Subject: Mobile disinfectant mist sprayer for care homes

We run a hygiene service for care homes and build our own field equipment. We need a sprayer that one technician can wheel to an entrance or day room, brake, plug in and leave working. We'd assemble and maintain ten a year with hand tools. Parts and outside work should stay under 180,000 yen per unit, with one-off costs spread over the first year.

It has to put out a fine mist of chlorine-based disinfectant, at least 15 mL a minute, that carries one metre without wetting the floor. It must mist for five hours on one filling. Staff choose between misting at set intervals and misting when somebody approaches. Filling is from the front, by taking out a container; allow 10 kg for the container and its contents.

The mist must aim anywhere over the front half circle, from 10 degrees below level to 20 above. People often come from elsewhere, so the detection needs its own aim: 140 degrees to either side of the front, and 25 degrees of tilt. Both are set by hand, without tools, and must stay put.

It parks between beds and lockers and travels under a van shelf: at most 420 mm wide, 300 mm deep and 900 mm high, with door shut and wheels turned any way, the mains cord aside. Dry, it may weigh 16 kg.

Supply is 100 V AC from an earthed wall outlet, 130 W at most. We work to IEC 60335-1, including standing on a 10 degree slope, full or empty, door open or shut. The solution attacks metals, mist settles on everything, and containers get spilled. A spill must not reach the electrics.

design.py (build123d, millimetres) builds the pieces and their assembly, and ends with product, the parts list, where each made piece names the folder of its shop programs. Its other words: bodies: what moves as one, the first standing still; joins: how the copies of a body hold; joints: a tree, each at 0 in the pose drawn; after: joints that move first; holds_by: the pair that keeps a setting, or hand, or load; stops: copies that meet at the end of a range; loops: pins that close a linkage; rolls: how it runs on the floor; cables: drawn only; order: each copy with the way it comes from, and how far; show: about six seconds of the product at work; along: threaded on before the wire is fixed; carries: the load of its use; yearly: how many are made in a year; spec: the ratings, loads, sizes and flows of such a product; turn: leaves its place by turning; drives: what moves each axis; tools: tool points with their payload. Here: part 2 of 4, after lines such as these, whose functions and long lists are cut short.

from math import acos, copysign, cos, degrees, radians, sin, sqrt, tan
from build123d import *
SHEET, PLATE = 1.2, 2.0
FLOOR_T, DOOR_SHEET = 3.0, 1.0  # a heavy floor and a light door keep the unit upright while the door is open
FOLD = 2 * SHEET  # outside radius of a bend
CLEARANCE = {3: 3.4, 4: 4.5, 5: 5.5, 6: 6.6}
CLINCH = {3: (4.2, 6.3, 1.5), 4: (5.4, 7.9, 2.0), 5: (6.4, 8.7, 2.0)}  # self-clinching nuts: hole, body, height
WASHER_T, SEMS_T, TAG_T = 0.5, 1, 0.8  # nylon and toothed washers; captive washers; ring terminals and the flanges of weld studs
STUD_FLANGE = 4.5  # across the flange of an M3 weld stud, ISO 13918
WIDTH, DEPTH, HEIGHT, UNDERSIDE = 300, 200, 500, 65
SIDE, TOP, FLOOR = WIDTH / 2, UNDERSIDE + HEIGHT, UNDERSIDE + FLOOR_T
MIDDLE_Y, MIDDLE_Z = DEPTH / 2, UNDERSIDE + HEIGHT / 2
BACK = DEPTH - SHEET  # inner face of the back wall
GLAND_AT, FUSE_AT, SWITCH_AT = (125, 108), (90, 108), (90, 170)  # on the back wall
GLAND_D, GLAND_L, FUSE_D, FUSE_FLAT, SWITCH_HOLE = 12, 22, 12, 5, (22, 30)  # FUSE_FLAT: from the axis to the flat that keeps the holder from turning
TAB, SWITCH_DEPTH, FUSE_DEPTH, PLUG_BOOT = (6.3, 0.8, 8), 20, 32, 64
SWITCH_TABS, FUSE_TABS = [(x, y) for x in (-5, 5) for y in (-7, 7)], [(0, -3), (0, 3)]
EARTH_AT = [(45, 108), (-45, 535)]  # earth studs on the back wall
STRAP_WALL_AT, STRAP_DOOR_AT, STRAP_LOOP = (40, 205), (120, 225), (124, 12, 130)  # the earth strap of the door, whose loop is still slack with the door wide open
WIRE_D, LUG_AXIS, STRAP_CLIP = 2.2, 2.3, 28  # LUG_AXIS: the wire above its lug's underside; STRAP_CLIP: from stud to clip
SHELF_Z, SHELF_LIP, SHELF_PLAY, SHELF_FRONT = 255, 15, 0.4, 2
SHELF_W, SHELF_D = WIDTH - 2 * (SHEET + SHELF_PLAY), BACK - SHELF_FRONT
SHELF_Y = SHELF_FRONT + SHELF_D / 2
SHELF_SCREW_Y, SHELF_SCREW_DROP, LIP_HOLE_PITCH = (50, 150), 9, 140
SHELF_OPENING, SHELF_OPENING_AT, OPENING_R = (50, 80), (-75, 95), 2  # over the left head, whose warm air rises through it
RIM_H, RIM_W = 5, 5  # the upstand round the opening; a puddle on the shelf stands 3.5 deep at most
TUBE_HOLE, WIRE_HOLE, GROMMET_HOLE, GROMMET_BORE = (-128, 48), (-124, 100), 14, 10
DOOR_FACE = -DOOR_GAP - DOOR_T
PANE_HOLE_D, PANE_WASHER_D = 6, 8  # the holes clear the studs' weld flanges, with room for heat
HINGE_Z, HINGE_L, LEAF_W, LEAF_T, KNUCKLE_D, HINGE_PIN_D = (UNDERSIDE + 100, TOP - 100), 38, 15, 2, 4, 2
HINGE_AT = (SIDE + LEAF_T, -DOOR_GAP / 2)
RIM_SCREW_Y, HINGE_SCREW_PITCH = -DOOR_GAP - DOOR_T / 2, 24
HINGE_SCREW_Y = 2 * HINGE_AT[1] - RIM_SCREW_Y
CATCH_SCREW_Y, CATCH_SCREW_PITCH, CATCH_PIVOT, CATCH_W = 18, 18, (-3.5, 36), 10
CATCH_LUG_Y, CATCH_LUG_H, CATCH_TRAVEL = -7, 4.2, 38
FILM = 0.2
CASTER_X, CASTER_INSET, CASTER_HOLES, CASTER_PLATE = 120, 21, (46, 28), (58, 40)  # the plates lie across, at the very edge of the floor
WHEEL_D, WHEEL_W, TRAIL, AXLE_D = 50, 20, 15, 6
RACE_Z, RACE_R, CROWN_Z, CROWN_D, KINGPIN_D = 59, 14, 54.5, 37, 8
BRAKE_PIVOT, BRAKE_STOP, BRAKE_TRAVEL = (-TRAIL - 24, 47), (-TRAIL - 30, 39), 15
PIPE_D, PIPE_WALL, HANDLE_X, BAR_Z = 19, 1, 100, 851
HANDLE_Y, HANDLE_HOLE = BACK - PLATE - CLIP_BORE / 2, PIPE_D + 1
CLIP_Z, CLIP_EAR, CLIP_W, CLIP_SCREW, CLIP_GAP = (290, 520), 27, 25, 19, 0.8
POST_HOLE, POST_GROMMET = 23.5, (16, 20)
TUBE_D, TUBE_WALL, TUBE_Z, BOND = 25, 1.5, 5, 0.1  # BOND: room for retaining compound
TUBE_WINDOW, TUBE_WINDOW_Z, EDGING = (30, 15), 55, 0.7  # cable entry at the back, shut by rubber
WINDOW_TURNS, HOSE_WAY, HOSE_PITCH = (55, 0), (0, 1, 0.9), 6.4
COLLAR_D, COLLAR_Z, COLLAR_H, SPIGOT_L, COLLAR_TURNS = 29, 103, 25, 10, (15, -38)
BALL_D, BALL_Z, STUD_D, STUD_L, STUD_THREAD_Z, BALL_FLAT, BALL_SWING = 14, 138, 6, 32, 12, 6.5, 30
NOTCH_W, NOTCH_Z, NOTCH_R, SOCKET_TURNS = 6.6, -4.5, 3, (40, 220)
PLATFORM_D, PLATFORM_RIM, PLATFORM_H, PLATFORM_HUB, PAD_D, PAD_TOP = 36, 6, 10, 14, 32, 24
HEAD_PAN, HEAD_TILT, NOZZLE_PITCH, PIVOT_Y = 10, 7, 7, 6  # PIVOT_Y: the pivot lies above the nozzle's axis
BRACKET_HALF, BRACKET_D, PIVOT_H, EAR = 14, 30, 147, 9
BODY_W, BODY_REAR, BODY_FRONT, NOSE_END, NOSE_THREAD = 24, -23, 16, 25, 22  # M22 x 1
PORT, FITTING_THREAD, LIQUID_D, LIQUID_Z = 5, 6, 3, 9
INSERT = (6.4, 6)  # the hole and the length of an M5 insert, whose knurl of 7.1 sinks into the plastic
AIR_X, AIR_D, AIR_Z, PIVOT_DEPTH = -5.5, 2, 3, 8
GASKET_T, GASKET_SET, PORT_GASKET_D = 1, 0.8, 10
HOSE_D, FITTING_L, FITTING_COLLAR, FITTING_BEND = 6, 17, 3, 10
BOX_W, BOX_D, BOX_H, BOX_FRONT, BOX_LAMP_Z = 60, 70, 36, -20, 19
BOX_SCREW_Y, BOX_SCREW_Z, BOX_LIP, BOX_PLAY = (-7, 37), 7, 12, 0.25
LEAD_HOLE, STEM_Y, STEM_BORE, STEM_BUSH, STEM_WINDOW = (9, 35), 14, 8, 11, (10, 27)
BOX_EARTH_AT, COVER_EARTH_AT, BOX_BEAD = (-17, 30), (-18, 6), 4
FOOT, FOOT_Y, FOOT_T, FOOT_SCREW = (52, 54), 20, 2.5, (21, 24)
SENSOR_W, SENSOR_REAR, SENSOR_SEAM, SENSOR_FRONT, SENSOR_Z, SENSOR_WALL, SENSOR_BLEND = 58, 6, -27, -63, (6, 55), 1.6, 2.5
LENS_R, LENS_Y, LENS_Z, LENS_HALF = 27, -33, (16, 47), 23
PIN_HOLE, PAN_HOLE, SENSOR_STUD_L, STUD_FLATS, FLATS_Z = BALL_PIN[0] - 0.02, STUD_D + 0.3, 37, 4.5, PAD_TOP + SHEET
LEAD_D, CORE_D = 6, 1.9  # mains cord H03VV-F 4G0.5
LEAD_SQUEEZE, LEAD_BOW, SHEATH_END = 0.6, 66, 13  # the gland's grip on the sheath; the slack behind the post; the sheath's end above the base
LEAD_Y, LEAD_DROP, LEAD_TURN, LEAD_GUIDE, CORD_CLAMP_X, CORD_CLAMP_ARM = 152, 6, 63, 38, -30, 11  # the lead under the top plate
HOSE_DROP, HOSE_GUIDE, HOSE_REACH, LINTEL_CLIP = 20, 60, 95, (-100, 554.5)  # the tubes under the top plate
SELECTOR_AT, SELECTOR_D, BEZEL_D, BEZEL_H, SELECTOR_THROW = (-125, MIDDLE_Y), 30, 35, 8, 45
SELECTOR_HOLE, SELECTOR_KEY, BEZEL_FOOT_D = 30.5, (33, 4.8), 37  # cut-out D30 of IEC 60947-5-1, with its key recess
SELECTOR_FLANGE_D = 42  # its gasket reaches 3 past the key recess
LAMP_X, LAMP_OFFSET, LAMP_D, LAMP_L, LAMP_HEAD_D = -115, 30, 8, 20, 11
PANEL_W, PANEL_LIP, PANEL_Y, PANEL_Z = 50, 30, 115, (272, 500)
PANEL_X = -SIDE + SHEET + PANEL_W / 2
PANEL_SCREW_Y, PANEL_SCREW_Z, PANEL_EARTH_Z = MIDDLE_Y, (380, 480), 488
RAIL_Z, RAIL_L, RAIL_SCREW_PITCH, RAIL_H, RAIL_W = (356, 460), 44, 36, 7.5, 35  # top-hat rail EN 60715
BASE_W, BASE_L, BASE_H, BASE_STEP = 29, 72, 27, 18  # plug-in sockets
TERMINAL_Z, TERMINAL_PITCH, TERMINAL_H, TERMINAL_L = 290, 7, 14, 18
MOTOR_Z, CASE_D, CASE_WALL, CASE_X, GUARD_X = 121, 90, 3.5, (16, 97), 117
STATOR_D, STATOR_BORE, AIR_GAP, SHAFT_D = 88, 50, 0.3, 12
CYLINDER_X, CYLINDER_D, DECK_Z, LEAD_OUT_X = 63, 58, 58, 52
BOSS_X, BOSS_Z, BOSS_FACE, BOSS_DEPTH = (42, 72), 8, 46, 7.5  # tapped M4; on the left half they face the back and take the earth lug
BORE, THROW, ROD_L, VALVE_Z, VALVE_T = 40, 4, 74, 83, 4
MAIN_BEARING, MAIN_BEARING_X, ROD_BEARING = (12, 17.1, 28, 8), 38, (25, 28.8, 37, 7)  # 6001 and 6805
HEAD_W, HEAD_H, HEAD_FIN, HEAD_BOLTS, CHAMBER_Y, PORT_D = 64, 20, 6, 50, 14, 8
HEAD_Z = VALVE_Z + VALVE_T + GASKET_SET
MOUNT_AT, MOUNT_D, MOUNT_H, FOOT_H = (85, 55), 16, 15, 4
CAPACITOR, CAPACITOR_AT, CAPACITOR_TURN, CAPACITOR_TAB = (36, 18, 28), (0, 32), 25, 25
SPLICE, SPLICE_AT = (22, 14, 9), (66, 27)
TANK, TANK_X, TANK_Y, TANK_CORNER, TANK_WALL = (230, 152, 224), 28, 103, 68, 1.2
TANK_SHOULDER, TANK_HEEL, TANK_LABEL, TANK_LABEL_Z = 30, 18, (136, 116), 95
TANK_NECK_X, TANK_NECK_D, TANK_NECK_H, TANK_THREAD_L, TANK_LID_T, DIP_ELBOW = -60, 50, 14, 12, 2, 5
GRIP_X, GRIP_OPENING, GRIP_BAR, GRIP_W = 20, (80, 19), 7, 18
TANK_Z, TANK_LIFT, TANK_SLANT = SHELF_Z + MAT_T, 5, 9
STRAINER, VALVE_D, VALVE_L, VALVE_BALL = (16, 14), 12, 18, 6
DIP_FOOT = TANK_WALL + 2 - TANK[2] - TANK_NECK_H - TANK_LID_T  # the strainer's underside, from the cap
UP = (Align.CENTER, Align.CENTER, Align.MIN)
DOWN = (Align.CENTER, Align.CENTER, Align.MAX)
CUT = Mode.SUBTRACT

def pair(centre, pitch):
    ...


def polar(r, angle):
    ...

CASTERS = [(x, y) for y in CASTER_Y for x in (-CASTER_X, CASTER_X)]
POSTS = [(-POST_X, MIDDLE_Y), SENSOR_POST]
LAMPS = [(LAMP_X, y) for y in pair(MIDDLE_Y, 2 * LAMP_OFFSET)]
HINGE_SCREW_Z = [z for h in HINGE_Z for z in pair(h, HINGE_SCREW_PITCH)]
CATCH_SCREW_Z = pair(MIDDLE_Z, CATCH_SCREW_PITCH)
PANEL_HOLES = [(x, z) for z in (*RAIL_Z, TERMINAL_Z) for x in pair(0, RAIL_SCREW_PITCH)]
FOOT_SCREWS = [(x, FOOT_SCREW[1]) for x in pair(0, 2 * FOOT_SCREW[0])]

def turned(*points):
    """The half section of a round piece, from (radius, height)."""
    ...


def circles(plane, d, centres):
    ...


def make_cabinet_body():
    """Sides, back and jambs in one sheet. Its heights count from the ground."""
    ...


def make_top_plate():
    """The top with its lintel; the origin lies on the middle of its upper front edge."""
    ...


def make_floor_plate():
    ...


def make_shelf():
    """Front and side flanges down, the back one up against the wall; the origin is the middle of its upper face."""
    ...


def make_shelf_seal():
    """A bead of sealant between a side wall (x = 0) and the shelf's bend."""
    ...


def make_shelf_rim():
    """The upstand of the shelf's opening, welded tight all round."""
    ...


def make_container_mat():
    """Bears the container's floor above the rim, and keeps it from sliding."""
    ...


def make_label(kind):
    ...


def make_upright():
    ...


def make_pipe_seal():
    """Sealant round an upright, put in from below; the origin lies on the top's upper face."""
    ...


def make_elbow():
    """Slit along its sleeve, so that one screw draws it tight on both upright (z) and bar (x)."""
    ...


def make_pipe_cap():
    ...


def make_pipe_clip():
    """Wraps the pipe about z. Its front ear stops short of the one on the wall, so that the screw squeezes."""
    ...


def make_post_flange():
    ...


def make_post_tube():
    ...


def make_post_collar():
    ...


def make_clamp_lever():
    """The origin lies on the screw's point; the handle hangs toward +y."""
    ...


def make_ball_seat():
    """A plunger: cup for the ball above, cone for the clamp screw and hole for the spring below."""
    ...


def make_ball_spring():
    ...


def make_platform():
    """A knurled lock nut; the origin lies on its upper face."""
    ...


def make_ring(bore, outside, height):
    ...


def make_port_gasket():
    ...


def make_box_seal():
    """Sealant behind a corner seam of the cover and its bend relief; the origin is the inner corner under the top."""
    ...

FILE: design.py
def make_sensor_lens():
    with BuildPart() as lens:
        with BuildSketch(Plane.XY.offset(LENS_Z[0])):
            with Locations((0, LENS_Y)):
                Circle(LENS_R - 0.4)
                Circle(LENS_R - 1.2, mode=CUT)
            with Locations((0, SENSOR_FRONT)):
                Rectangle(2 * LENS_HALF, 2 * (LENS_Y - 12 - SENSOR_FRONT), mode=Mode.INTERSECT)
            with Locations((0, LENS_Y)), PolarLocations(LENS_R - 0.4, 6, start_angle=-135, angular_range=108):  # the seams of its seven zones
                Rectangle(0.4, 0.5, mode=CUT)
        extrude(amount=LENS_Z[1] - LENS_Z[0])
    return lens.part


def make_sensor_board():
    """Amplifier board with the pyroelectric can in front, and its relay and dropping capacitor behind."""
    middle = sum(SENSOR_Z) / 2
    with BuildPart() as board:
        with Locations((0, SENSOR_SEAM + 2, middle)):
            Box(SENSOR_W - 2 * SENSOR_WALL, 1.6, SENSOR_Z[1] - SENSOR_Z[0] - 2 * SENSOR_WALL)
            with Locations((-16, 8, 10)):
                Box(15, 15, 19)
            with Locations((16, 6, 12)):
                Box(18, 11, 8)
        extrude(circles(Plane.XZ.offset(-SENSOR_SEAM - 2), 8.2, [(0, middle)]), amount=9)
    return board.part


def make_sensor_foot():
    with BuildPart() as foot:
        with BuildSketch():
            with Locations((0, FOOT_Y)):
                RectangleRounded(*FOOT, 5)
            with Locations(*FOOT_SCREWS):
                Circle(CLEARANCE[3] / 2, mode=CUT)
        extrude(amount=FOOT_T)
        with BuildSketch():
            with Locations((0, STEM_Y)):
                RectangleRounded(16, 2 * (STEM_Y - SENSOR_REAR), 3)
        extrude(amount=30)
        extrude(circles(Plane.XY, STEM_BUSH, [(0, STEM_Y)]), amount=-2 * SHEET)  # locates the foot and lines the hole
        extrude(circles(Plane.XY.offset(STEM_WINDOW[1]), STEM_BORE, [(0, STEM_Y)]), amount=-STEM_WINDOW[1] - 2 * SHEET, mode=CUT)
        with Locations((0, STEM_Y, STEM_WINDOW[0])):
            Box(STEM_BORE, STEM_Y, STEM_WINDOW[1] - STEM_WINDOW[0], align=(Align.CENTER, Align.MAX, Align.MIN), mode=CUT)
    return foot.part


# ---------------------------------------------------------------- bought: compressor, about the middle of its motor
def make_stator():
    with BuildPart() as stator:
        with BuildSketch(Plane.YZ):
            Circle(STATOR_D / 2)
            Circle(STATOR_BORE / 2, mode=CUT)
            with PolarLocations(32, 16):
                SlotOverall(11, 5, mode=CUT)
        extrude(amount=CASE_X[0], both=True)
    return stator.part


def make_winding():
    """Main and auxiliary coils: both end turns, and the bundles in the slots."""
    with BuildPart() as winding:
        with BuildSketch():
            with Locations((-CASE_X[0] - 7, 32), (CASE_X[0] + 7, 32)):
                RectangleRounded(14, 12, 4)
        revolve(axis=Axis.X)
        with BuildSketch(Plane.YZ):
            with PolarLocations(32, 16):
                Rectangle(7, 4)
        extrude(amount=CASE_X[0] + 4, both=True)
    return winding.part


def make_rotor():
    with BuildPart() as rotor:
        Cylinder(STATOR_BORE / 2 - AIR_GAP, 2 * CASE_X[0], rotation=(0, 90, 0))
        Cylinder(MAIN_BEARING[1] / 2 - 0.5, 2 * MAIN_BEARING_X, rotation=(0, 90, 0))
        Cylinder(SHAFT_D / 2, 2 * (GUARD_X - 6), rotation=(0, 90, 0))
    return rotor.part


def make_eccentric():
    """Crank pin and counterweight, about the middle of the rod."""
    half = ROD_BEARING[3] / 2
    with BuildPart() as eccentric:
        extrude(circles(Plane.YZ, ROD_BEARING[0], [(0, THROW)]), amount=half + 3, both=True)
        with BuildSketch(Plane.YZ.offset(half + 3)):
            Circle(24)
            Rectangle(48, 24, align=(Align.CENTER, Align.MIN), mode=CUT)
            with Locations((0, THROW)):
                Circle(ROD_BEARING[0] / 2 + 1)
        extrude(amount=6)
        Cylinder(SHAFT_D / 2, 40, rotation=(0, 90, 0), mode=CUT)
    return eccentric.part


def make_piston_rod():
    """Rod and rocking piston in one, about the big end."""
    with BuildPart() as rod:
        with BuildSketch(Plane.YZ):
            Circle(ROD_BEARING[2] / 2 + 4)
            Rectangle(12, ROD_L, align=(Align.CENTER, Align.MIN))
            Circle(ROD_BEARING[2] / 2, mode=CUT)
        extrude(amount=ROD_BEARING[3] / 2 + 1, both=True)
        revolve(turned((0, ROD_L - 9), (5, ROD_L - 9), (BORE / 2 - 1, ROD_L - 3), (BORE / 2 - 1, ROD_L - 1), (BORE / 2 - 3, ROD_L - 1),
                       (BORE / 2 - 3, ROD_L + 1), (BORE / 2 - 1, ROD_L + 1), (BORE / 2 - 1, ROD_L + 3), (0, ROD_L + 3)))
    return rod.part


def make_piston_cup():
    with BuildPart() as cup:
        revolve(turned((BORE / 2 - 3, -1), (BORE / 2 - 0.3, -1), (BORE / 2 - 0.03, 0), (BORE / 2 - 0.3, 1), (BORE / 2 - 3, 1)))
    return cup.part


def make_crankcase():
    near, far = CASE_X
    with BuildPart() as case:
        extrude(circles(Plane.YZ.offset(near), CASE_D, [(0, 0)]), amount=far - near)
        extrude(circles(Plane.XY, CYLINDER_D, [(CYLINDER_X, 0)]), amount=DECK_Z)
        with BuildSketch(Plane.XY.offset(FLOOR + MOUNT_H - MOTOR_Z)):
            with Locations((MOUNT_AT[0], 0)):
                RectangleRounded(MOUNT_D, 2 * MOUNT_AT[1] + MOUNT_D, 2)
                with GridLocations(0, 2 * MOUNT_AT[1], 1, 2):
                    Circle(CLEARANCE[5] / 2, mode=CUT)
        extrude(amount=FOOT_H)
        extrude(circles(Plane.YZ.offset(near), CASE_D - 2 * CASE_WALL, [(0, 0)]), amount=far - near, mode=CUT)
        extrude(circles(Plane.XY, BORE + 6, [(CYLINDER_X, 0)]), amount=DECK_Z, mode=CUT)
        extrude(circles(Plane.XZ, 8, [(LEAD_OUT_X, 0)]), amount=CASE_D, mode=CUT)
        with BuildSketch(Plane.YZ.offset(MAIN_BEARING_X)):  # bearing wall, open to the cooling air
            Circle(CASE_D / 2 - 1)
            Circle(MAIN_BEARING[2] / 2, mode=CUT)
            with PolarLocations(30, 6):
                Circle(10, mode=CUT)
        extrude(amount=MAIN_BEARING[3])
        bosses = [(x, BOSS_Z) for x in BOSS_X]
        extrude(circles(Plane.XZ.offset(BOSS_FACE), 9, bosses), amount=-BOSS_DEPTH - 1.5)
        extrude(circles(Plane.XZ.offset(BOSS_FACE), 4, bosses), amount=-BOSS_DEPTH, mode=CUT)
    return case.part


def make_cylinder():
    with BuildPart() as cylinder:
        revolve(turned((BORE / 2, DECK_Z - 4), (BORE / 2 + 3, DECK_Z - 4), (BORE / 2 + 3, DECK_Z), (BORE / 2 + 5, DECK_Z), (BORE / 2 + 5, VALVE_Z), (BORE / 2, VALVE_Z)))
    return cylinder.part


def make_valve_plate():
    with BuildPart() as plate:
        with BuildSketch():
            RectangleRounded(HEAD_W, HEAD_W, 7)
            with GridLocations(0, 20, 1, 2):
                Circle(3, mode=CUT)
        extrude(amount=VALVE_T)
    return plate.part


def make_reed():
    with BuildPart() as reed:
        with BuildSketch():
            with Locations((-5, 0)):
                SlotOverall(19, 9)
        extrude(amount=0.2)
    return reed.part


def head_chambers():
    with BuildSketch() as chambers:
        with GridLocations(0, 2 * CHAMBER_Y, 1, 2):
            RectangleRounded(40, 2 * CHAMBER_Y - 4, 3)
    return chambers.sketch


def make_head_gasket():
    with BuildPart() as gasket:
        with BuildSketch():
            RectangleRounded(HEAD_W, HEAD_W, 7)
        extrude(amount=GASKET_T)
        extrude(head_chambers(), amount=GASKET_T, mode=CUT)
    return gasket.part


def make_cylinder_head():
    """Delivery chamber in front, intake chamber behind, each with a port to the outside and one to the other head."""
    with BuildPart() as head:
        with BuildSketch():
            RectangleRounded(HEAD_W, HEAD_W, 7)
        extrude(amount=HEAD_H)
        with Locations((0, 0, HEAD_H)):
            with GridLocations(6, 0, 7, 1):
                Box(2, HEAD_W - 4, HEAD_FIN, align=UP)
            with GridLocations(HEAD_BOLTS, HEAD_BOLTS, 2, 2):
                Cylinder(4, 4, align=UP)
        extrude(head_chambers(), amount=HEAD_H - 4, mode=CUT)
        for side in (1, -1):
            extrude(circles(Plane.XZ.offset(side * CHAMBER_Y), PORT_D, [(0, HEAD_H / 2)]), amount=side * HEAD_W, mode=CUT)
        extrude(circles(Plane.YZ, PORT_D, [(y, HEAD_H / 2) for y in pair(0, 2 * CHAMBER_Y)]), amount=-HEAD_W, mode=CUT)
    return head.part


def make_transfer_pipe():
    return make_ring(PORT_D - 2, PORT_D, 2 * CYLINDER_X - HEAD_W + 16)


def make_port_plug():
    with BuildPart() as plug:
        Cylinder(PORT_D / 2, 5, align=DOWN)
        with BuildSketch():
            RegularPolygon(6, 6, major_radius=False)
        extrude(amount=4)
    return plug.part


def make_relief_valve():
    """On the delivery side; it blows off through the holes in its barrel."""
    with BuildPart() as valve:
        add(make_port_plug())
        revolve(turned((0, 4), (5.5, 4), (5.5, 20), (4.5, 20), (4.5, 22), (6, 22), (6, 26), (0, 26)))
        for side in (1, -1):
            extrude(circles(Plane.YZ.offset(side * 3), 3, [(0, 9)]), amount=side * 3, mode=CUT)
    return valve.part


def make_intake_filter():
    with BuildPart() as intake:
        revolve(turned((2.5, -5), (PORT_D / 2, -5), (PORT_D / 2, 0), (6, 0), (6, 4), (14, 6), (14, 26), (2.5, 26), (2.5, 24), (12, 24), (12, 8), (2.5, 8)))
    return intake.part


def make_fan():
    with BuildPart() as fan:
        with BuildSketch():
            Circle(11)
            with PolarLocations(23, 7):
                Rectangle(28, 1.6, rotation=15)
            Circle(SHAFT_D / 2, mode=CUT)
        extrude(amount=10)
    return fan.part


def make_fan_guard():
    r, length = CASE_D / 2, GUARD_X - CASE_X[1]
    with BuildPart() as guard:
        revolve(turned((r - 2, 0), (r, 0), (r - 1, length - 3), (r - 4, length), (0, length), (0, length - 2), (r - 5, length - 2), (r - 3, length - 4)))
        with BuildSketch(Plane.XY.offset(length)):
            with PolarLocations(27, 16):
                SlotOverall(24, 4)
        extrude(amount=-2, mode=CUT)
        with PolarLocations(r + 0.5, 4, start_angle=45):  # the roots of its clips
            Box(4, 14, 13, align=UP)
    return guard.part


def make_rubber_mount():
    with BuildPart() as mount:
        Cylinder(MOUNT_D / 2, MOUNT_H, align=UP)
        with Locations((0, 0, 0), (0, 0, MOUNT_H)):
            Cylinder(2.5, 11, mode=CUT)
    return mount.part


def make_capacitor():
    with BuildPart() as capacitor:
        Box(*CAPACITOR, align=UP)
        fillet(capacitor.edges().filter_by(Axis.Z), 2)
        with BuildSketch():
            with Locations((CAPACITOR_TAB - 5, 0)):
                SlotOverall(22, 12)
            with Locations((CAPACITOR_TAB, 0)):
                Circle(CLEARANCE[4] / 2, mode=CUT)
        extrude(amount=2.5)
    return capacitor.part


# ---------------------------------------------------------------- bought: container and fittings
def make_container():
    (length, width, height), (span, gap) = TANK, GRIP_OPENING
    with BuildPart() as container:
        for inset, mode in ((0, Mode.ADD), (TANK_WALL, CUT)):
            with BuildPart(mode=mode) as skin:
                with BuildSketch(Plane.XY.offset(inset)):
                    RectangleRounded(length - 2 * inset, width - 2 * inset, TANK_CORNER - inset)
                extrude(amount=height - 2 * inset)
                fillet(skin.edges().group_by(Axis.Z)[-1], TANK_SHOULDER - inset)
                fillet(skin.edges().group_by(Axis.Z)[0], TANK_HEEL - inset)
        neck = Plane.XY.offset(height - TANK_WALL)
        extrude(circles(neck, TANK_NECK_D, [(TANK_NECK_X, 0)]), amount=TANK_NECK_H + TANK_WALL)
        extrude(circles(neck, TANK_NECK_D - 5, [(TANK_NECK_X, 0)]), amount=TANK_NECK_H + TANK_WALL, mode=CUT)
        with BuildSketch(Plane.XZ):  # carrying handle
            with Locations((GRIP_X, height)):
                RectangleRounded(span + 2 * GRIP_BAR, 2 * (gap + GRIP_BAR), 6 + GRIP_BAR)
                RectangleRounded(span, 2 * gap, 6, mode=CUT)
                Rectangle(length, height, align=(Align.CENTER, Align.MAX), mode=CUT)
        extrude(amount=GRIP_W / 2, both=True)
    return container.part


def make_container_label():
    """Follows the container's front."""
    with BuildPart() as label:
        with BuildSketch(Plane.XY.offset(TANK_LABEL_Z)):
            RectangleRounded(TANK[0] + 2 * FILM, TANK[1] + 2 * FILM, TANK_CORNER + FILM)
            RectangleRounded(*TANK[:2], TANK_CORNER, mode=CUT)
            Rectangle(TANK_LABEL[0], TANK[1], align=(Align.CENTER, Align.MAX), mode=Mode.INTERSECT)
        extrude(amount=TANK_LABEL[1] / 2, both=True)
    return label.part


def make_container_cap():
    """The origin lies on the neck's rim."""
    r = TANK_NECK_D / 2
    with BuildPart() as cap:
        revolve(turned((4, 0), (r, 0), (r, -TANK_THREAD_L), (r + 2.5, -TANK_THREAD_L), (r + 2.5, TANK_LID_T - 1), (r + 1.5, TANK_LID_T), (4, TANK_LID_T)))
        with Locations((14, 0, TANK_LID_T)):
            Hole(0.75)  # vent
    return cap.part


def make_dip_tube():
    """Foot valve, riser and elbow; the origin lies on the cap. The valve keeps the line full between bursts."""
    foot, r, room = DIP_FOOT + STRAINER[1], VALVE_D / 2, VALVE_BALL / 2 + 1
    with BuildPart() as dip:
        revolve(turned((0, foot - 4), (r - 0.2, foot - 4), (r + 0.4, foot - 3), (r, foot - 3), (r, foot), (r + 1, foot), (r, foot + 2),  # the strainer snaps over this barb
                       (r, foot + VALVE_L), (4, foot + VALVE_L + 2), (4, -TANK_LID_T - 2), (6, -TANK_LID_T - 2), (6, -TANK_LID_T), (4, -TANK_LID_T),
                       (4, 0), (6, 0), (6, 2 * DIP_ELBOW), (0, 2 * DIP_ELBOW)))
        extrude(circles(Plane.YZ, 9.6, [(0, DIP_ELBOW)]), amount=-FITTING_L)
        revolve(turned((0, foot - 4), (1.5, foot - 4), (1.5, foot + 1.5), (room, foot + room), (room, foot + VALVE_L - 3), (2, foot + VALVE_L - 1), (2, DIP_ELBOW), (0, DIP_ELBOW)), mode=CUT)
        extrude(circles(Plane.YZ, 4, [(0, DIP_ELBOW)]), amount=-FITTING_L, mode=CUT)
        extrude(circles(Plane.YZ, 1.5, [(0, foot + VALVE_L - 7)]), amount=room + 0.5, both=True)  # ends the ball's lift
    return dip.part


def make_valve_ball():
    with BuildPart() as ball:
        Sphere(VALVE_BALL / 2)
    return ball.part


def make_strainer():
    """A thimble with a closed end. Its windows are spanned by mesh with openings of 0.15, which is drawn as a skin"""
    r, height = STRAINER[0] / 2, STRAINER[1]
    with BuildPart() as strainer:
        revolve(turned((0, 0), (r, 0), (r, height), (VALVE_D / 2, height), (VALVE_D / 2, height - 3), (r - 1.2, height - 3), (r - 1.2, 1.2), (0, 1.2)))
        with BuildSketch(Plane.XY.offset(1.5)):
            Circle(r + 1)
            Circle(r - 0.8, mode=CUT)
            with PolarLocations(r, 4):
                Rectangle(4, 2, mode=CUT)
        extrude(amount=height - 5, mode=CUT)
    return strainer.part


def make_straight_fitting():
    with BuildPart() as fitting:
        Cylinder(PORT / 2, FITTING_THREAD, align=DOWN)
        with BuildSketch():
            RegularPolygon(5.5, 6, major_radius=False)
        extrude(amount=FITTING_L - 4)
        Cylinder(5.4, FITTING_L, align=UP)
        Hole(1.2, 2 * FITTING_L)
    return fitting.part


def make_elbow_fitting(thread):
    """Screws in along -z and takes its tube from -y."""
    with BuildPart() as fitting:
        Cylinder(thread / 2, FITTING_THREAD, align=DOWN)
        with BuildSketch():
            RegularPolygon(5, 6, major_radius=False)
        extrude(amount=4)
        Cylinder(4.5, FITTING_BEND + 4, align=UP)
        extrude(circles(Plane.XZ.offset(-3), 10.8, [(0, FITTING_BEND)]), amount=FITTING_L + 3)
        extrude(circles(Plane.XY.offset(-FITTING_THREAD), 2.4, [(0, 0)]), amount=FITTING_THREAD + FITTING_BEND, mode=CUT)
        extrude(circles(Plane.XZ.offset(-1.5), 4, [(0, FITTING_BEND)]), amount=FITTING_L + 2, mode=CUT)
    return fitting.part


def make_release_collar():
    with BuildPart() as collar:
        revolve(turned((HOSE_D / 2, 0), (4.2, 0), (4.2, 1.5), (5.6, 1.5), (5.6, FITTING_COLLAR), (HOSE_D / 2, FITTING_COLLAR)))
    return collar.part


def make_grommet(opening, panel_hole, height=1.5):
    """The origin lies on the sheet's upper face."""
    bore, hole = opening / 2, panel_hole / 2
    with BuildPart() as grommet:
        revolve(turned((bore, height), (hole + 0.5, height), (hole + 1.5, 0), (hole, 0), (hole, -SHEET), (hole + 0.8, -SHEET), (hole - 0.5, -SHEET - 1.5), (bore, -SHEET - 1.5)))
    return grommet.part


def make_window_grommet(d, places, through):
    """Shuts the window of a post, and is pierced to hug what passes; the origin lies on the post's axis, abreast of the window's middle."""
    outside, inside = TUBE_D / 2, TUBE_D / 2 - TUBE_WALL
    with BuildPart() as grommet:
        for lip, near, far in ((EDGING, inside - EDGING, inside), (0, inside, outside), (EDGING, outside, outside + EDGING)):
            with BuildPart():
                Cylinder(far, 2 * TUBE_WINDOW[0])
                Hole(near)
                with BuildSketch(Plane.XZ):
                    SlotOverall(*(size + 2 * lip for size in TUBE_WINDOW), rotation=90)
                extrude(amount=-TUBE_D, mode=Mode.INTERSECT)
        extrude(circles(Plane((0, outside - 1, 0), x_dir=(1, 0, 0), z_dir=through), d, [(x, 0) for x in places]), amount=TUBE_D / 2, both=True, mode=CUT)
    return grommet.part


# ---------------------------------------------------------------- bought: casters, about the swivel axis on the ground
def ball_race():
    with BuildSketch(Plane.XZ) as race:
        with Locations((RACE_R, RACE_Z)):
            Circle(2.05)
    return race.sketch


def make_caster_plate():
    with BuildPart() as plate:
        with BuildSketch(Plane.XY.offset(UNDERSIDE)):
            RectangleRounded(*CASTER_PLATE, 5)
            with GridLocations(*CASTER_HOLES, 2, 2):
                Circle(CLEARANCE[5] / 2, mode=CUT)
        extrude(amount=-PLATE)
        revolve(turned((0, UNDERSIDE - 1), (CROWN_D / 2 - 1, UNDERSIDE - 1), (CROWN_D / 2 - 1, RACE_Z + 0.7), (KINGPIN_D / 2, RACE_Z + 0.7), (KINGPIN_D / 2, CROWN_Z - 0.1),
                       (7, CROWN_Z - 0.1), (6, CROWN_Z - 2), (0, CROWN_Z - 2)))
        revolve(ball_race(), mode=CUT)
    return plate.part


def make_caster_balls():
    with BuildPart() as balls:
        with Locations((0, 0, RACE_Z)):
            Cylinder(RACE_R + 2.8, 0.6)
            Hole(RACE_R - 2.8)
            with PolarLocations(RACE_R, 10):
                Sphere(2)
    return balls.part


def make_caster_fork(brake=False):
    inner, axle = WHEEL_W / 2 + 1.5, (-TRAIL, WHEEL_D / 2)
    with BuildPart() as fork:
        with BuildSketch(Plane.YZ):
            with Locations(axle):
                Circle(7)
            with Locations((0, CROWN_Z)):
                Rectangle(24, 3)
            if brake:
                with Locations(BRAKE_PIVOT, BRAKE_STOP):
                    Circle(4)
            make_hull()
        extrude(amount=inner + PLATE, both=True)
        Box(2 * inner, 4 * WHEEL_D, UNDERSIDE, align=UP, mode=CUT)
        revolve(turned((KINGPIN_D / 2 + 0.05, CROWN_Z), (CROWN_D / 2, CROWN_Z), (CROWN_D / 2, RACE_Z - 0.7), (KINGPIN_D / 2 + 0.05, RACE_Z - 0.7)))
        revolve(ball_race(), mode=CUT)
        extrude(circles(Plane.YZ, AXLE_D, [axle]), amount=inner, both=True)
        for side in (1, -1):
            extrude(circles(Plane.YZ.offset(side * (inner + PLATE)), 9, [axle]), amount=side * 1.5)
        if brake:
            extrude(circles(Plane.YZ, 3, [BRAKE_PIVOT, BRAKE_STOP]), amount=inner, both=True)
    return fork.part


def make_caster_wheel():
    r, half = WHEEL_D / 2, WHEEL_W / 2
    with BuildPart() as wheel:
        with BuildSketch() as section:
            with Locations((0, AXLE_D / 2 + 0.05)):
                Rectangle(WHEEL_W, r - AXLE_D / 2 - 0.05, align=(Align.CENTER, Align.MIN))
                Rectangle(WHEEL_W + 2.6, 3, align=(Align.CENTER, Align.MIN))
            fillet(section.vertices().group_by(Axis.Y)[-1], 4)
            with Locations((-half, 12), (half, 12)):
                RectangleRounded(6, 9, 1.5, mode=CUT)
        revolve(axis=Axis.X)
    return wheel.part


def make_brake_pedal():
    """About its pivot: the tread points outward, the shoe hangs beside the tyre."""
    with BuildPart() as pedal:
        with BuildSketch(Plane.YZ):
            Circle(3.5)
            with Locations((-3, -5.5)):
                SlotCenterToCenter(11, 3, rotation=90)
            with Locations((-12, 2.5)):
                SlotCenterToCenter(22, 2.5, rotation=-8)
            Circle(1.55, mode=CUT)
        extrude(amount=WHEEL_W / 2 + 1.3, both=True)
    return pedal.part


# ---------------------------------------------------------------- bought: hinges and catch
def make_hinge_leaf(on_door):
    """About the pin. The door's leaf has the middle knuckle, the cabinet's the outer ones and the pin."""
    way, third = -1 if on_door else 1, HINGE_L / 3
    with BuildPart() as leaf:
        with Locations((-LEAF_T / 2, way * LEAF_W / 2, 0)):
            Box(LEAF_T, LEAF_W, HINGE_L)
        Cylinder(KNUCKLE_D / 2 + 0.2, HINGE_L, mode=CUT)
        for z, height in ([(0, third - 0.2)] if on_door else [(-third, third), (third, third)]):
            with Locations((0, 0, z)):
                Cylinder(KNUCKLE_D / 2, height)
                with Locations((-LEAF_T / 2, way * 1.5, 0)):
                    Box(LEAF_T, 3, height)
        if on_door:
            Hole(HINGE_PIN_D / 2 + 0.03)
        else:
            Cylinder(HINGE_PIN_D / 2, HINGE_L)
        with Locations(Plane.YZ), Locations(*[(way * (HINGE_SCREW_Y - HINGE_AT[1]), z) for z in pair(0, HINGE_SCREW_PITCH)]):
            CounterSinkHole(1.6, 3.36, counter_sink_angle=90)
    return leaf.part


def make_catch_plate(y0, y1, screw_y):
    """A foot on the left wall (x = 0), with two screw holes."""
    with BuildPart() as plate:
        with BuildSketch(Plane.YZ):
            with Locations(((y0 + y1) / 2, 0)):
                RectangleRounded(y1 - y0, CATCH_SCREW_PITCH + 8, 3)
            with Locations(*[(screw_y, z) for z in pair(0, CATCH_SCREW_PITCH)]):
                Circle(CLEARANCE[3] / 2, mode=CUT)
        extrude(amount=-SHEET)
    return plate.part


def make_catch_base():
    with BuildPart() as base:
        add(make_catch_plate(5, CATCH_PIVOT[1] + 19, CATCH_SCREW_Y))
        with Locations(CATCH_PIVOT):
            Cylinder(1, CATCH_W + 3)
            with Locations(*[(0.5, 0, z) for z in pair(0, CATCH_W + 1.6)]):
                Box(5.5, 7, 1.4)
    return base.part


def make_catch_lever():
    """About its pivot. The claw rides up the keeper's lug and drops behind it; a push on the tail lets go."""
    reach, inner = CATCH_PIVOT[1] - CATCH_LUG_Y + 0.1, -CATCH_LUG_H - CATCH_PIVOT[0]
    with BuildPart() as lever:
        with BuildSketch():
            Polygon((inner, -reach), (inner, 0), (0.5, 1.5), (-8.9, 14.7), (-10, 14), (inner - SHEET, 0), (inner - SHEET, -reach - 4), (1.9, -reach - 0.5), (1.9, -reach), align=None)
            Circle(2.1)
            Circle(1.05, mode=CUT)
        extrude(amount=CATCH_W / 2, both=True)
    return lever.part


def make_catch_keeper():
    with BuildPart() as keeper:
        add(make_catch_plate(RIM_SCREW_Y - 5, RIM_SCREW_Y + 5, RIM_SCREW_Y))
        with Locations((0, CATCH_LUG_Y, 0)):
            Box(CATCH_LUG_H, 3, CATCH_W - 2, align=(Align.MAX, Align.MIN, Align.CENTER))
    return keeper.part


# ---------------------------------------------------------------- bought: electrics; panel parts have the panel's outer face at z = 0
def make_selector_body():
    r, flange, seat = SELECTOR_D / 2, SELECTOR_FLANGE_D / 2, SHEET + GASKET_SET
    with BuildPart() as body:
        revolve(turned((0, -22), (r + 2, -22), (r + 3, -seat - 3), (flange, -seat - 3), (flange, -seat), (r, -seat), (r, BEZEL_H - 2), (0, BEZEL_H - 2)))
        Box(SELECTOR_KEY[0] - SELECTOR_HOLE / 2 - 0.25, SELECTOR_KEY[1] - 0.3, seat, align=(Align.MIN, Align.CENTER, Align.MAX))  # key
        with Locations((0, 0, -22)), GridLocations(0, 14, 1, 2):  # a contact block for each mode
            Box(36, 13, 22, align=DOWN)
        with Locations((0, 0, -14)):
            Cylinder(5.05, 30, align=UP, mode=CUT)
        with BuildSketch():  # the cam's room ends its throw
            Polygon((0, 0), polar(13, -SELECTOR_THROW - 15), (14, 0), polar(13, SELECTOR_THROW + 15), align=None)
            Circle(11, mode=Mode.INTERSECT)
        extrude(amount=BEZEL_H, mode=CUT)
    return body.part


def make_selector_knob():
    with BuildPart() as knob:
        revolve(turned((0, -13.9), (5, -13.9), (5, BEZEL_H - 1.9), (12.4, BEZEL_H - 1.9), (12.4, BEZEL_H + 2), (11, BEZEL_H + 3.5), (0, BEZEL_H + 3.5)))
        with BuildSketch(Plane.XY.offset(BEZEL_H)):
            RectangleRounded(24, 7, 1.5)
        extrude(amount=15, taper=3)
        with BuildSketch(Plane.XY.offset(1)):
            Polygon((0, 0), polar(10, -15), polar(10, 15), align=None)
        extrude(amount=4)
    return knob.part


def make_selector_bezel():
    r = BEZEL_D / 2
    with BuildPart() as bezel:
        revolve(turned((SELECTOR_D / 2, 0), (r, 0), (r, BEZEL_H - 3), (r - 2.5, BEZEL_H), (12.7, BEZEL_H), (12.7, BEZEL_H - 1.5), (SELECTOR_D / 2, BEZEL_H - 1.5)))
        with PolarLocations(r + 0.9, 12):
            Cylinder(1.5, BEZEL_H, align=UP, mode=CUT)
        add(make_ring(SELECTOR_D, BEZEL_FOOT_D, 1))  # covers the key recess
    return bezel.part


def make_lamp():
    with BuildPart() as lamp:
        Cylinder(LAMP_HEAD_D / 2, 6 - GASKET_SET, align=UP)
        fillet(lamp.edges().sort_by(Axis.Z)[-1], 3)
        Cylinder(LAMP_D / 2, LAMP_L - 4, align=DOWN)
        Cylinder(LAMP_D / 2 - 0.6, LAMP_L, align=DOWN)
    return lamp.part

def make_rail():
    """Top-hat rail along x, its back on z = 0."""
    with BuildPart() as rail:
        with BuildSketch(Plane.YZ):
            with BuildLine():
                Polyline((0, 0), (13.5, 0), (13.5, RAIL_H - 1), (RAIL_W / 2, RAIL_H - 1), (RAIL_W / 2, RAIL_H), (12.5, RAIL_H), (12.5, 1), (0, 1))
                mirror(about=Plane.YZ)
            make_face()
        extrude(amount=RAIL_L / 2, both=True)
        extrude(circles(Plane.XY, CLEARANCE[3], [(x, 0) for x in pair(0, RAIL_SCREW_PITCH)]), amount=1, mode=CUT)
    return rail.part


def make_plug_in_socket():
    """Snaps over the rail's lips; its finger-safe terminals take wires from both ends."""
    lip = RAIL_W / 2
    with BuildPart() as socket:
        with BuildSketch(Plane.YZ):
            with BuildLine():
                Polyline((0, RAIL_H), (lip + 0.1, RAIL_H), (lip + 0.1, RAIL_H - 1), (lip - 0.8, RAIL_H - 1), (lip + 0.3, 4), (lip + 1.5, 4), (lip + 1.5, BASE_STEP - 3),
                         (lip + 3, BASE_STEP - 3), (lip + 3, 4), (BASE_L / 2, 4), (BASE_L / 2, BASE_STEP), (26, BASE_STEP), (26, BASE_H), (0, BASE_H))
                mirror(about=Plane.YZ)
            make_face()
        extrude(amount=BASE_W / 2, both=True)
        for y, z in ((31, BASE_STEP), (21, BASE_H)):
            with Locations((0, 0, z)), GridLocations(7, 2 * y, 4, 2):
                Cylinder(2.7, 6, mode=CUT)
    return socket.part


def make_plug_in(size, dials=0):
    with BuildPart() as unit:
        Box(*size, align=UP)
        fillet(unit.edges().filter_by(Axis.Z), 1)
        if dials:
            with Locations((0, 0, size[2])), GridLocations(11, 0, dials, 1):
                Cylinder(4.5, 4, align=UP)
    return unit.part


def make_terminal_block():
    with BuildPart() as block:
        Box(RAIL_L, 9, 4, align=UP)
        Box(4 * TERMINAL_PITCH + 1, TERMINAL_L, TERMINAL_H, align=UP)
        with Locations((0, 0, TERMINAL_H)), GridLocations(TERMINAL_PITCH, 9, 4, 2):
            Cylinder(2.2, 8, mode=CUT)
        with Locations((0, 0, 4)), GridLocations(RAIL_SCREW_PITCH, 0, 2, 1):
            Hole(CLEARANCE[3] / 2)
    return block.part


def make_main_switch():
    w, h = SWITCH_HOLE
    with BuildPart() as switch:
        Box(w + 3, h + 3, 2, align=UP)
        Box(w - 0.3, h - 5, SWITCH_DEPTH, align=DOWN)
        with BuildSketch(Plane.YZ):
            with BuildLine():
                Polyline((-11, 2), (11, 2), (11, 7), (0, 4), (-11, 3), close=True)
            make_face()
            for way in (1, -1):  # snap arms
                with BuildLine():
                    Polyline(*[(way * y, z) for y, z in ((h / 2 - 3, -15), (h / 2 - 1.5, -15), (h / 2 + 0.5, -SHEET - 0.05), (h / 2 - 0.1, -SHEET - 0.05), (h / 2 - 0.1, -0.3), (h / 2 - 1, -0.3), (h / 2 - 1, -3),
                                                         (h / 2 - 2.2, -12), (h / 2 - 3, -12))], close=True)
                make_face()
        extrude(amount=w / 2 - 2, both=True)
        with Locations((0, 0, -SWITCH_DEPTH)), Locations(*SWITCH_TABS):
            Box(*TAB, align=DOWN)
    return switch.part


def make_fuse_holder():
    with BuildPart() as holder:
        revolve(turned((0, -FUSE_DEPTH), (5, -FUSE_DEPTH), (5, -12), (FUSE_D / 2, -12), (FUSE_D / 2, 0), (7.5, 0), (7.5, 3), (6, 3), (6, 11), (0, 11)))
        with Locations((FUSE_FLAT + 0.02, 0, 0)):
            Box(FUSE_D, FUSE_D, FUSE_DEPTH, align=(Align.MIN, Align.CENTER, Align.MAX), mode=CUT)
        with Locations((0, 0, -FUSE_DEPTH)), Locations(*FUSE_TABS):
            Box(*TAB, align=DOWN)
    return holder.part


def make_tab_sleeve():
    with BuildPart() as sleeve:
        with BuildSketch():
            RectangleRounded(TAB[0] + 1.2, TAB[1] + 1.6, 0.8)
            Rectangle(TAB[0] - 0.04, TAB[1] - 0.04, mode=CUT)
        extrude(amount=-TAB[2])
    return sleeve.part


def make_cable_clip(d, drop):
    """Holds a cord that runs along x; its adhesive face is z = 0."""
    with BuildPart() as clip:
        Box(14, 14, 1.2, align=UP)
        with BuildSketch(Plane.YZ):
            Rectangle(d + 2, drop, align=(Align.CENTER, Align.MIN))
            with Locations((0, drop)):
                Circle(d / 2 + 1.4)
                Circle(d / 2 + 0.1, mode=CUT)
                Rectangle(0.7 * d, d + 2, align=(Align.CENTER, Align.MIN), mode=CUT)
        extrude(amount=4, both=True)
    return clip.part


def make_tube_saddle():
    """Holds two tubes that run along x, one over the other; its adhesive face is z = 0."""
    with BuildPart() as saddle:
        Box(20, 20, 1.5, align=UP)
        with BuildSketch(Plane.YZ):
            Rectangle(4, HOSE_DROP, align=(Align.CENTER, Align.MIN))
            with Locations((0, HOSE_DROP + HOSE_PITCH / 2)):
                SlotCenterToCenter(HOSE_PITCH, HOSE_D + 3, rotation=90)
                SlotCenterToCenter(HOSE_PITCH, HOSE_D + 0.2, rotation=90, mode=CUT)
                Rectangle(0.7 * HOSE_D, 2 * HOSE_D, align=(Align.CENTER, Align.MIN), mode=CUT)
        extrude(amount=3, both=True)
    return saddle.part


def make_cord_clamp():
    """A P-clip about its stud, on the stud's flange; it pinches a cord that runs along x."""
    with BuildPart() as clamp:
        with BuildSketch(Plane.YZ):
            with Locations((-CORD_CLAMP_ARM, 0)):
                Rectangle(CORD_CLAMP_ARM + 5, FOLD, align=Align.MIN)
                with Locations((0, LEAD_DROP - TAG_T)):
                    Circle(LEAD_D / 2 + 1.2)
                    Circle(LEAD_D / 2 - 0.2, mode=CUT)
        extrude(amount=5, both=True)
        Hole(CLEARANCE[4] / 2)
    return clamp.part


def make_gland():
    with BuildPart() as gland:
        revolve(turned((0, -8), (GLAND_D / 2, -8), (GLAND_D / 2, 5.5), (8.35, 5.5), (8.35, 16), (GLAND_D / 2, GLAND_L), (0, GLAND_L)))
        with BuildSketch():
            RegularPolygon(7.5, 6, major_radius=False)
        extrude(amount=3.5)
        Hole(3.3, GLAND_L)
    return gland.part


def make_cord_grip():
    """A cable gland, drawn tight: its claws and seal pinch the sheath of the sensor's lead."""
    grip = (LEAD_D - LEAD_SQUEEZE) / 2
    with BuildPart() as gland:
        add(make_gland())
        revolve(turned((GLAND_D / 3, 10), (grip, 12), (grip, GLAND_L - 4), (GLAND_D / 3, GLAND_L - 2)))
    return gland.part


def make_mains_plug():
    """Holds the earth-leakage breaker. Lies on the ground, blades toward +x; NEMA 5-15, as used with JIS C 8303."""
    with BuildPart() as plug:
        with Locations((13, 0, 0)):
            Box(60, 38, 26, align=(Align.MAX, Align.CENTER, Align.MIN))
        fillet(plug.edges().filter_by(Axis.X), 6)
        extrude(circles(Plane.YZ, 11, [(0, 12)]), amount=-PLUG_BOOT)
        extrude(circles(Plane.XY.offset(26), 8, [(x, 0) for x in pair(-20, 16)]), amount=1.5)  # test and reset
        with Locations((13, 0, 15)), GridLocations(0, 12.7, 1, 2):
            Box(33, 1.5, 6.35)
        extrude(circles(Plane.YZ, 4.75, [(0, 4.5)]), amount=33)
    return plug.part


def make_splice():
    """Crimped once and filled with gel: nothing opens, and it bears standing in liquid."""
    with BuildPart() as splice:
        Box(*SPLICE, align=UP)
        fillet(splice.edges().filter_by(Axis.X), 2)
    return splice.part


def make_ring_terminal():
    with BuildPart() as terminal:
        with BuildSketch():
            Circle(4.2)
            Rectangle(13, 4, align=(Align.MIN, Align.CENTER))
            Circle(2.15, mode=CUT)
        extrude(amount=TAG_T)
        extrude(circles(Plane.YZ.offset(7), 4.4, [(0, LUG_AXIS)]), amount=7)
    return terminal.part


# ---------------------------------------------------------------- standard parts
def make_screw(d, length, head, height):
    """Pan or button head with a cross recess."""
    with BuildPart() as screw:
        revolve(turned((0, -length), (0.38 * d, -length), (d / 2, 0.12 * d - length), (d / 2, 0), (head / 2, 0), (head / 2, 0.42 * height), (0.42 * head, 0.8 * height), (0.28 * head, height), (0, height)))
        with BuildSketch(Plane.XY.offset(height)):
            Rectangle(0.5 * head, 0.2 * d)
            Rectangle(0.2 * d, 0.5 * head)
        extrude(amount=-0.55 * height, mode=CUT)
    return screw.part


def make_pan_screw(d, length):
    return make_screw(d, length, *{3: (5.6, 2.4), 4: (8, 3.1), 5: (9.5, 3.7)}[d])


def make_sems_screw(length):
    """M5 pan head with a captive lock washer, whose face is the origin."""
    with BuildPart() as screw:
        with Locations((0, 0, SEMS_T)):
            add(make_pan_screw(5, length))
        Cylinder(5, SEMS_T, align=UP)
    return screw.part


def make_button_screw(d, length):
    head, height, key = {3: (5.7, 1.65, 2), 4: (7.6, 2.2, 2.5)}[d]
    with BuildPart() as screw:
        revolve(turned((0, -length), (0.38 * d, -length), (d / 2, 0.12 * d - length), (d / 2, 0), (head / 2, 0), (head / 2, 0.15 * height), (0.4 * head, 0.65 * height), (0.22 * head, height), (0, height)))
        with BuildSketch(Plane.XY.offset(height)):
            RegularPolygon(key / 2, 6, major_radius=False)
        extrude(amount=-0.6 * height, mode=CUT)
    return screw.part


def make_countersunk_screw():
    with BuildPart() as screw:
        revolve(turned((0, -6), (1.2, -6), (1.5, -5.7), (1.5, -1.86), (3.36, 0), (0, 0)))
        with BuildSketch():
            RegularPolygon(1, 6, major_radius=False)
        extrude(amount=-1.2, mode=CUT)
    return screw.part


def make_set_screw(length):
    with BuildPart() as screw:
        revolve(turned((0, -length), (1.55, -length), (2, 0.48 - length), (2, 0), (0, 0)))
        with BuildSketch():
            RegularPolygon(1, 6, major_radius=False)
        extrude(amount=-2, mode=CUT)
    return screw.part


def make_dowel(d, length):
    with BuildPart() as dowel:
        Cylinder(d / 2, length, align=UP)
        chamfer(dowel.edges().filter_by(GeomType.CIRCLE), d / 10)
    return dowel.part


def make_nut(d, flats, height):
    with BuildPart() as nut:
        with BuildSketch():
            RegularPolygon(flats / 2, 6, major_radius=False)
        extrude(amount=height)
        edge = 0.06 * flats
        revolve(turned((d / 2, 0), (flats / 2, 0), (0.6 * flats, edge), (0.6 * flats, height - edge), (flats / 2, height), (d / 2, height)), mode=Mode.INTERSECT)
    return nut.part


def make_lock_nut(d, flats, height, overall):
    with BuildPart() as nut:
        add(make_nut(d, flats, height))
        revolve(turned((d / 2, height), (0.47 * flats, height), (0.47 * flats, overall - 0.5), (0.4 * flats, overall), (d / 2, overall)))
    return nut.part


def make_wing_nut():
    with BuildPart() as nut:
        revolve(turned((0, 0), (4, 0), (3.2, 5.2), (0, 5.2)))
        with BuildSketch(Plane.XZ):
            with BuildLine():
                Polyline((0, 1.9), (3.7, 1.9), (7.8, 5.2), (10, 9.2), (8.4, 10.4), (6.8, 10.4), (3, 5.2), (0, 5.2))
                mirror(about=Plane.YZ)
            make_face()
        extrude(amount=0.8, both=True)
        Hole(2, 11)
    return nut.part


def make_lock_washer():
    with BuildPart() as washer:
        with BuildSketch():
            Circle(4)
            Circle(2.15, mode=CUT)
            with PolarLocations(4, 8):
                Rectangle(1.8, 1.2, mode=CUT)
        extrude(amount=WASHER_T)
    return washer.part


def make_clinch_nut(d):
    shank, body, height = CLINCH[d]
    with BuildPart() as nut:
        revolve(turned((d / 2, -0.9), (shank / 2, -0.9), (shank / 2, 0), (body / 2, 0), (body / 2, height), (d / 2, height)))
    return nut.part


def make_weld_stud(d, length, flange):
    """Capacitor-discharge stud; its flange stands on z = 0."""
    with BuildPart() as stud:
        revolve(turned((0, 0), (flange / 2, 0), (flange / 2, TAG_T), (d / 2, TAG_T), (d / 2, length - 0.4), (d / 2 - 0.4, length), (0, length)))
    return stud.part


# ---------------------------------------------------------------- places
X, Y, Z = Vector(1, 0, 0), Vector(0, 1, 0), Vector(0, 0, 1)


def at(x, y, z, up=Z, along=None):
    """A place whose own z points up, and whose own x points along."""
    return Location(Plane((x, y, z), x_dir=along or (Y if abs(up.X) > 0.5 else X), z_dir=up))


def point(place, x=0, y=0, z=0):
    return [round(v, 3) for v in (place * Pos(x, y, z)).position]


def way(place, x=0, y=0, z=0):
    return [round(v, 5) for v in (place * Pos(x, y, z)).position - place.position]


POST_PLACES = [Pos(x, y, TOP) for x, y in POSTS]
WINDOWS, POST_COLLARS = ([post * Rot(0, 0, turn) for post, turn in zip(POST_PLACES, turns)] for turns in (WINDOW_TURNS, COLLAR_TURNS))
BALLS = [post * Pos(0, 0, BALL_Z) for post in POST_PLACES]
HEADS = [BALLS[0] * Rot(-HEAD_TILT, 0, 0) * Rot(0, 0, -HEAD_PAN), BALLS[1]]
SOCKETS = [ball * Rot(0, 0, turn) for ball, turn in zip(BALLS, SOCKET_TURNS)]
STOP_ARM = SOCKETS[1] * Pos(0, 0, FLATS_Z)
BRACKET, BOX = (head * Pos(0, 0, PAD_TOP) for head in HEADS)
NOZZLE = BRACKET * Pos(0, 0, PIVOT_H) * Rot(90 - NOZZLE_PITCH, 0, 0) * Pos(0, -PIVOT_Y, 0)
NOZZLE_PORTS = [NOZZLE * at(0, -BODY_W / 2, LIQUID_Z, -Y), NOZZLE * at(AIR_X, 0, BODY_REAR, -Z, -X)]
LIQUID_PORT, AIR_PORT = (port * Pos(0, 0, GASKET_SET) for port in NOZZLE_PORTS)
SENSOR = BOX * Pos(0, 0, BOX_H + GASKET_SET)
BOX_CORNERS = [BOX * Pos(x * (BOX_W / 2 - SHEET), BOX_FRONT + BOX_D / 2 + y * (BOX_D / 2 - SHEET), BOX_H - SHEET) * Rot(0, 0, 90 * k) for k, (x, y) in enumerate(((-1, -1), (1, -1), (1, 1), (-1, 1)))]
LEAD_RUN = POST_PLACES[1] * Rot(0, 0, LEAD_TURN)
CORD_CLAMP = at(CORD_CLAMP_X, LEAD_Y - CORD_CLAMP_ARM, TOP - SHEET, -Z)
LAMP_HOLES = [*(Pos(x, y, TOP) for x, y in LAMPS), BOX * at(0, BOX_FRONT, BOX_LAMP_Z, -Y)]
*LAMP_PLACES, SENSOR_LAMP = (hole * Pos(0, 0, GASKET_SET) for hole in LAMP_HOLES)
SELECTOR = Pos(*SELECTOR_AT, TOP)
CASTER_PLACES = [Pos(x, y, 0) * Rot(0, 0, 180) for x, y in CASTERS]  # trailing backward
ELBOWS = [Pos(-HANDLE_X, HANDLE_Y, BAR_Z), Pos(HANDLE_X, HANDLE_Y, BAR_Z) * Rot(0, 180, 0)]
DOOR_INSIDE = DOOR_FACE + DOOR_SHEET
CATCH = Pos(-SIDE, 0, MIDDLE_Z)
RAILS = [at(PANEL_X, PANEL_Y, z, -Y) for z in RAIL_Z]
TERMINALS = at(PANEL_X, PANEL_Y, TERMINAL_Z, -Y)
TANK_CAP = Pos(TANK_X + TANK_NECK_X, TANK_Y, TANK_Z + TANK[2] + TANK_NECK_H) * Rot(0, 0, 90)  # the lance's elbow faces the door
CAPACITOR_PLACE = Pos(*CAPACITOR_AT, FLOOR) * Rot(0, 0, CAPACITOR_TURN)
SWITCH, FUSE = (at(x, DEPTH, z, Y) for x, z in (SWITCH_AT, FUSE_AT))
PLUG = Pos(-40, 300, 0) * Rot(0, 0, 180)
EARTH_STUDS = [at(x, BACK, z, -Y, along) for (x, z), along in zip(EARTH_AT, (X, -X))] + [BOX * Pos(*BOX_EARTH_AT, SHEET), at(PANEL_X, PANEL_Y + SHEET, PANEL_EARTH_Z, Y)]
EARTH_STUDS += [at(SIDE - SHEET, *STRAP_WALL_AT, -X, -Z), at(STRAP_DOOR_AT[0], DOOR_INSIDE, STRAP_DOOR_AT[1], Y, -Z)]
EARTH_STUDS += [BOX * at(*COVER_EARTH_AT, BOX_H - SHEET, -Z, -Y)]
EARTH_LUGS = [stud * Pos(0, 0, layer * TAG_T) * Rot(0, 0, turn) for stud, layer, turn in
              zip(EARTH_STUDS + EARTH_STUDS[:3], (2, 2, 2, 1, 1, 1, 1, 1, 1, 1), (180, 0, -25, 0, 0, 0, 0, 0, 90, -90))]  # the studs on the back wall and the sensor's base take two
MOTOR_LUG = at(-BOSS_X[0], MIDDLE_Y + BOSS_FACE, MOTOR_Z + BOSS_Z, Y)
TOP_LUGS = EARTH_LUGS[:len(EARTH_STUDS)]
EARTH_LUGS += [MOTOR_LUG]

MOTOR = Pos(0, MIDDLE_Y, MOTOR_Z)
HALVES = [MOTOR * Rot(0, 0, 180), MOTOR]  # left and right
CYLINDERS = [MOTOR * Pos(x, 0, 0) for x in (-CYLINDER_X, CYLINDER_X)]
CRANK_PINS = [cylinder * Pos(0, 0, z) for cylinder, z in zip(CYLINDERS, (-THROW, THROW))]
MAIN_BEARINGS = [half * at(MAIN_BEARING_X, 0, 0, X) for half in HALVES]
ROD_BEARINGS = [pin * at(-ROD_BEARING[3] / 2, 0, 0, X) for pin in CRANK_PINS]
PORT_Z = HEAD_Z + HEAD_H / 2
OUTLET = CYLINDERS[0] * at(0, -HEAD_W / 2, PORT_Z, -Y, -Z)
COLLARS = [LIQUID_PORT * Pos(0, 0, FITTING_L), *(port * at(0, -FITTING_L, FITTING_BEND, -Y) for port in (AIR_PORT, OUTLET))]

# Clinch nuts, by the piece that they are pressed into; a nut's own z points away from the sheet
M3_NUTS = {
    "Cabinet body": [at(SIDE - SHEET, HINGE_SCREW_Y, z, -X) for z in HINGE_SCREW_Z] + [at(SHEET - SIDE, CATCH_SCREW_Y, z, X) for z in CATCH_SCREW_Z],
    "Door": [at(SIDE - DOOR_SHEET, RIM_SCREW_Y, z, -X) for z in HINGE_SCREW_Z] + [at(DOOR_SHEET - SIDE, RIM_SCREW_Y, z, X) for z in CATCH_SCREW_Z],
    "Shelf": [at(s * (SHELF_W / 2 - SHEET), y, SHELF_Z - SHELF_SCREW_DROP, -s * X) for s in (-1, 1) for y in SHELF_SCREW_Y],
    "Control panel": [at(2 * SHEET - SIDE, PANEL_SCREW_Y, z, X) for z in PANEL_SCREW_Z] + [at(PANEL_X + x, PANEL_Y + SHEET, z, Y) for x, z in PANEL_HOLES],
    "Sensor base": [BOX * at(s * (BOX_W / 2 - 2 * SHEET - BOX_PLAY), y, BOX_SCREW_Z, -s * X) for s in (-1, 1) for y in BOX_SCREW_Y],
    "Sensor box": [BOX * at(x, y, BOX_H - SHEET, -Z) for x, y in FOOT_SCREWS],
}
CLIP_NUT_Y = BACK - 2 * PLATE - CLIP_GAP

if __name__ == "__main__":
    legend, upright, elbow, pipe_cap = make_label("legend"), make_upright(), make_elbow(), make_pipe_cap()
    pipe_clip, flange, post_tube, collar = make_pipe_clip(), make_post_flange(), make_post_tube(), make_post_collar()
    seat, spring, platform = make_ball_seat(), make_ball_spring(), make_platform()
    caster_plate, caster_balls, fork, brake_fork = make_caster_plate(), make_caster_balls(), make_caster_fork(), make_caster_fork(brake=True)
    wheel, pedal, cabinet_leaf, door_leaf = make_caster_wheel(), make_brake_pedal(), make_hinge_leaf(False), make_hinge_leaf(True)
    crankcase, eccentric, piston_rod, piston_cup, cylinder = make_crankcase(), make_eccentric(), make_piston_rod(), make_piston_cup(), make_cylinder()
    valve_plate, reed, head_gasket, cylinder_head = make_valve_plate(), make_reed(), make_head_gasket(), make_cylinder_head()
    transfer_pipe, port_plug, fan, fan_guard, mount = make_transfer_pipe(), make_port_plug(), make_fan(), make_fan_guard(), make_rubber_mount()
    main_inner, main_outer = (make_ring(*MAIN_BEARING[k:k + 2], MAIN_BEARING[3]) for k in (0, 1))
    rod_inner, rod_outer = (make_ring(*ROD_BEARING[k:k + 2], ROD_BEARING[3]) for k in (0, 1))
    lamp, rail, plug_in_socket, grommet, release_collar, lug = make_lamp(), make_rail(), make_plug_in_socket(), make_grommet(GROMMET_BORE, GROMMET_HOLE, RIM_H), make_release_collar(), make_ring_terminal()
    pan_3x6, pan_3x8, pan_4x8, pan_4x20 = (make_pan_screw(*size) for size in ((3, 6), (3, 8), (4, 8), (4, 20)))
    button_3x6, button_4x10, sems_5x8, sems_5x10 = make_button_screw(3, 6), make_button_screw(4, 10), make_sems_screw(8), make_sems_screw(10)
    nut_4, nut_6, nut_8, nut_12, lock_nut_3 = make_nut(4, 7, 3.2), make_nut(6, 10, 5.2), make_nut(8, 13, 4), make_nut(GLAND_D, 18, 6), make_lock_nut(3, 5.5, 2.4, 4)
    clinch_3, clinch_4, clinch_5, hinge_screw, lock_screw = *map(make_clinch_nut, CLINCH), make_countersunk_screw(), make_set_screw(6)
    pane_stud, nylon_washer, earth_stud, lock_washer = make_weld_stud(3, 8, STUD_FLANGE), make_ring(3.2, PANE_WASHER_D, WASHER_T), make_weld_stud(4, 8, 9), make_lock_washer()
    gasket, insert, post_grommet, tab_sleeve = make_port_gasket(), make_ring(PORT, *INSERT), make_grommet(*POST_GROMMET), make_tab_sleeve()
    cable_clip, strap_clip, clamp_lever, pad = make_cable_clip(LEAD_D, LEAD_DROP), make_cable_clip(WIRE_D, TAG_T + LUG_AXIS), make_clamp_lever(), make_ring(STUD_D, PAD_D, GASKET_T)
    shelf_seal, pipe_seal, box_seal, lamp_gasket = make_shelf_seal(), make_pipe_seal(), make_box_seal(), make_ring(LAMP_D, LAMP_HEAD_D, GASKET_T)

    assembly = Compound(children=[
        Location() * make_cabinet_body(),  # Cabinet body-1
        Pos(0, 0, TOP) * make_top_plate(),  # Top plate-1
        Pos(0, 0, UNDERSIDE) * make_floor_plate(),  # Floor plate-1
        Pos(0, SHELF_Y, SHELF_Z) * make_shelf(),  # Shelf-1
        *[at(s * (SIDE - SHEET), SHELF_Y, SHELF_Z, Z, -s * X) * shelf_seal for s in (-1, 1)],  # Shelf seal
        Pos(*SHELF_OPENING_AT, SHELF_Z) * make_shelf_rim(),  # Shelf rim-1
        Pos(TANK_X, TANK_Y, SHELF_Z) * make_container_mat(),  # Container mat-1
        *[at(s * SIDE, y, SHELF_Z - SHELF_SCREW_DROP, s * X) * button_3x6 for s in (-1, 1) for y in SHELF_SCREW_Y],  # Shelf screw
        *[place * clinch_3 for places in M3_NUTS.values() for place in places],  # Clinch nut M3
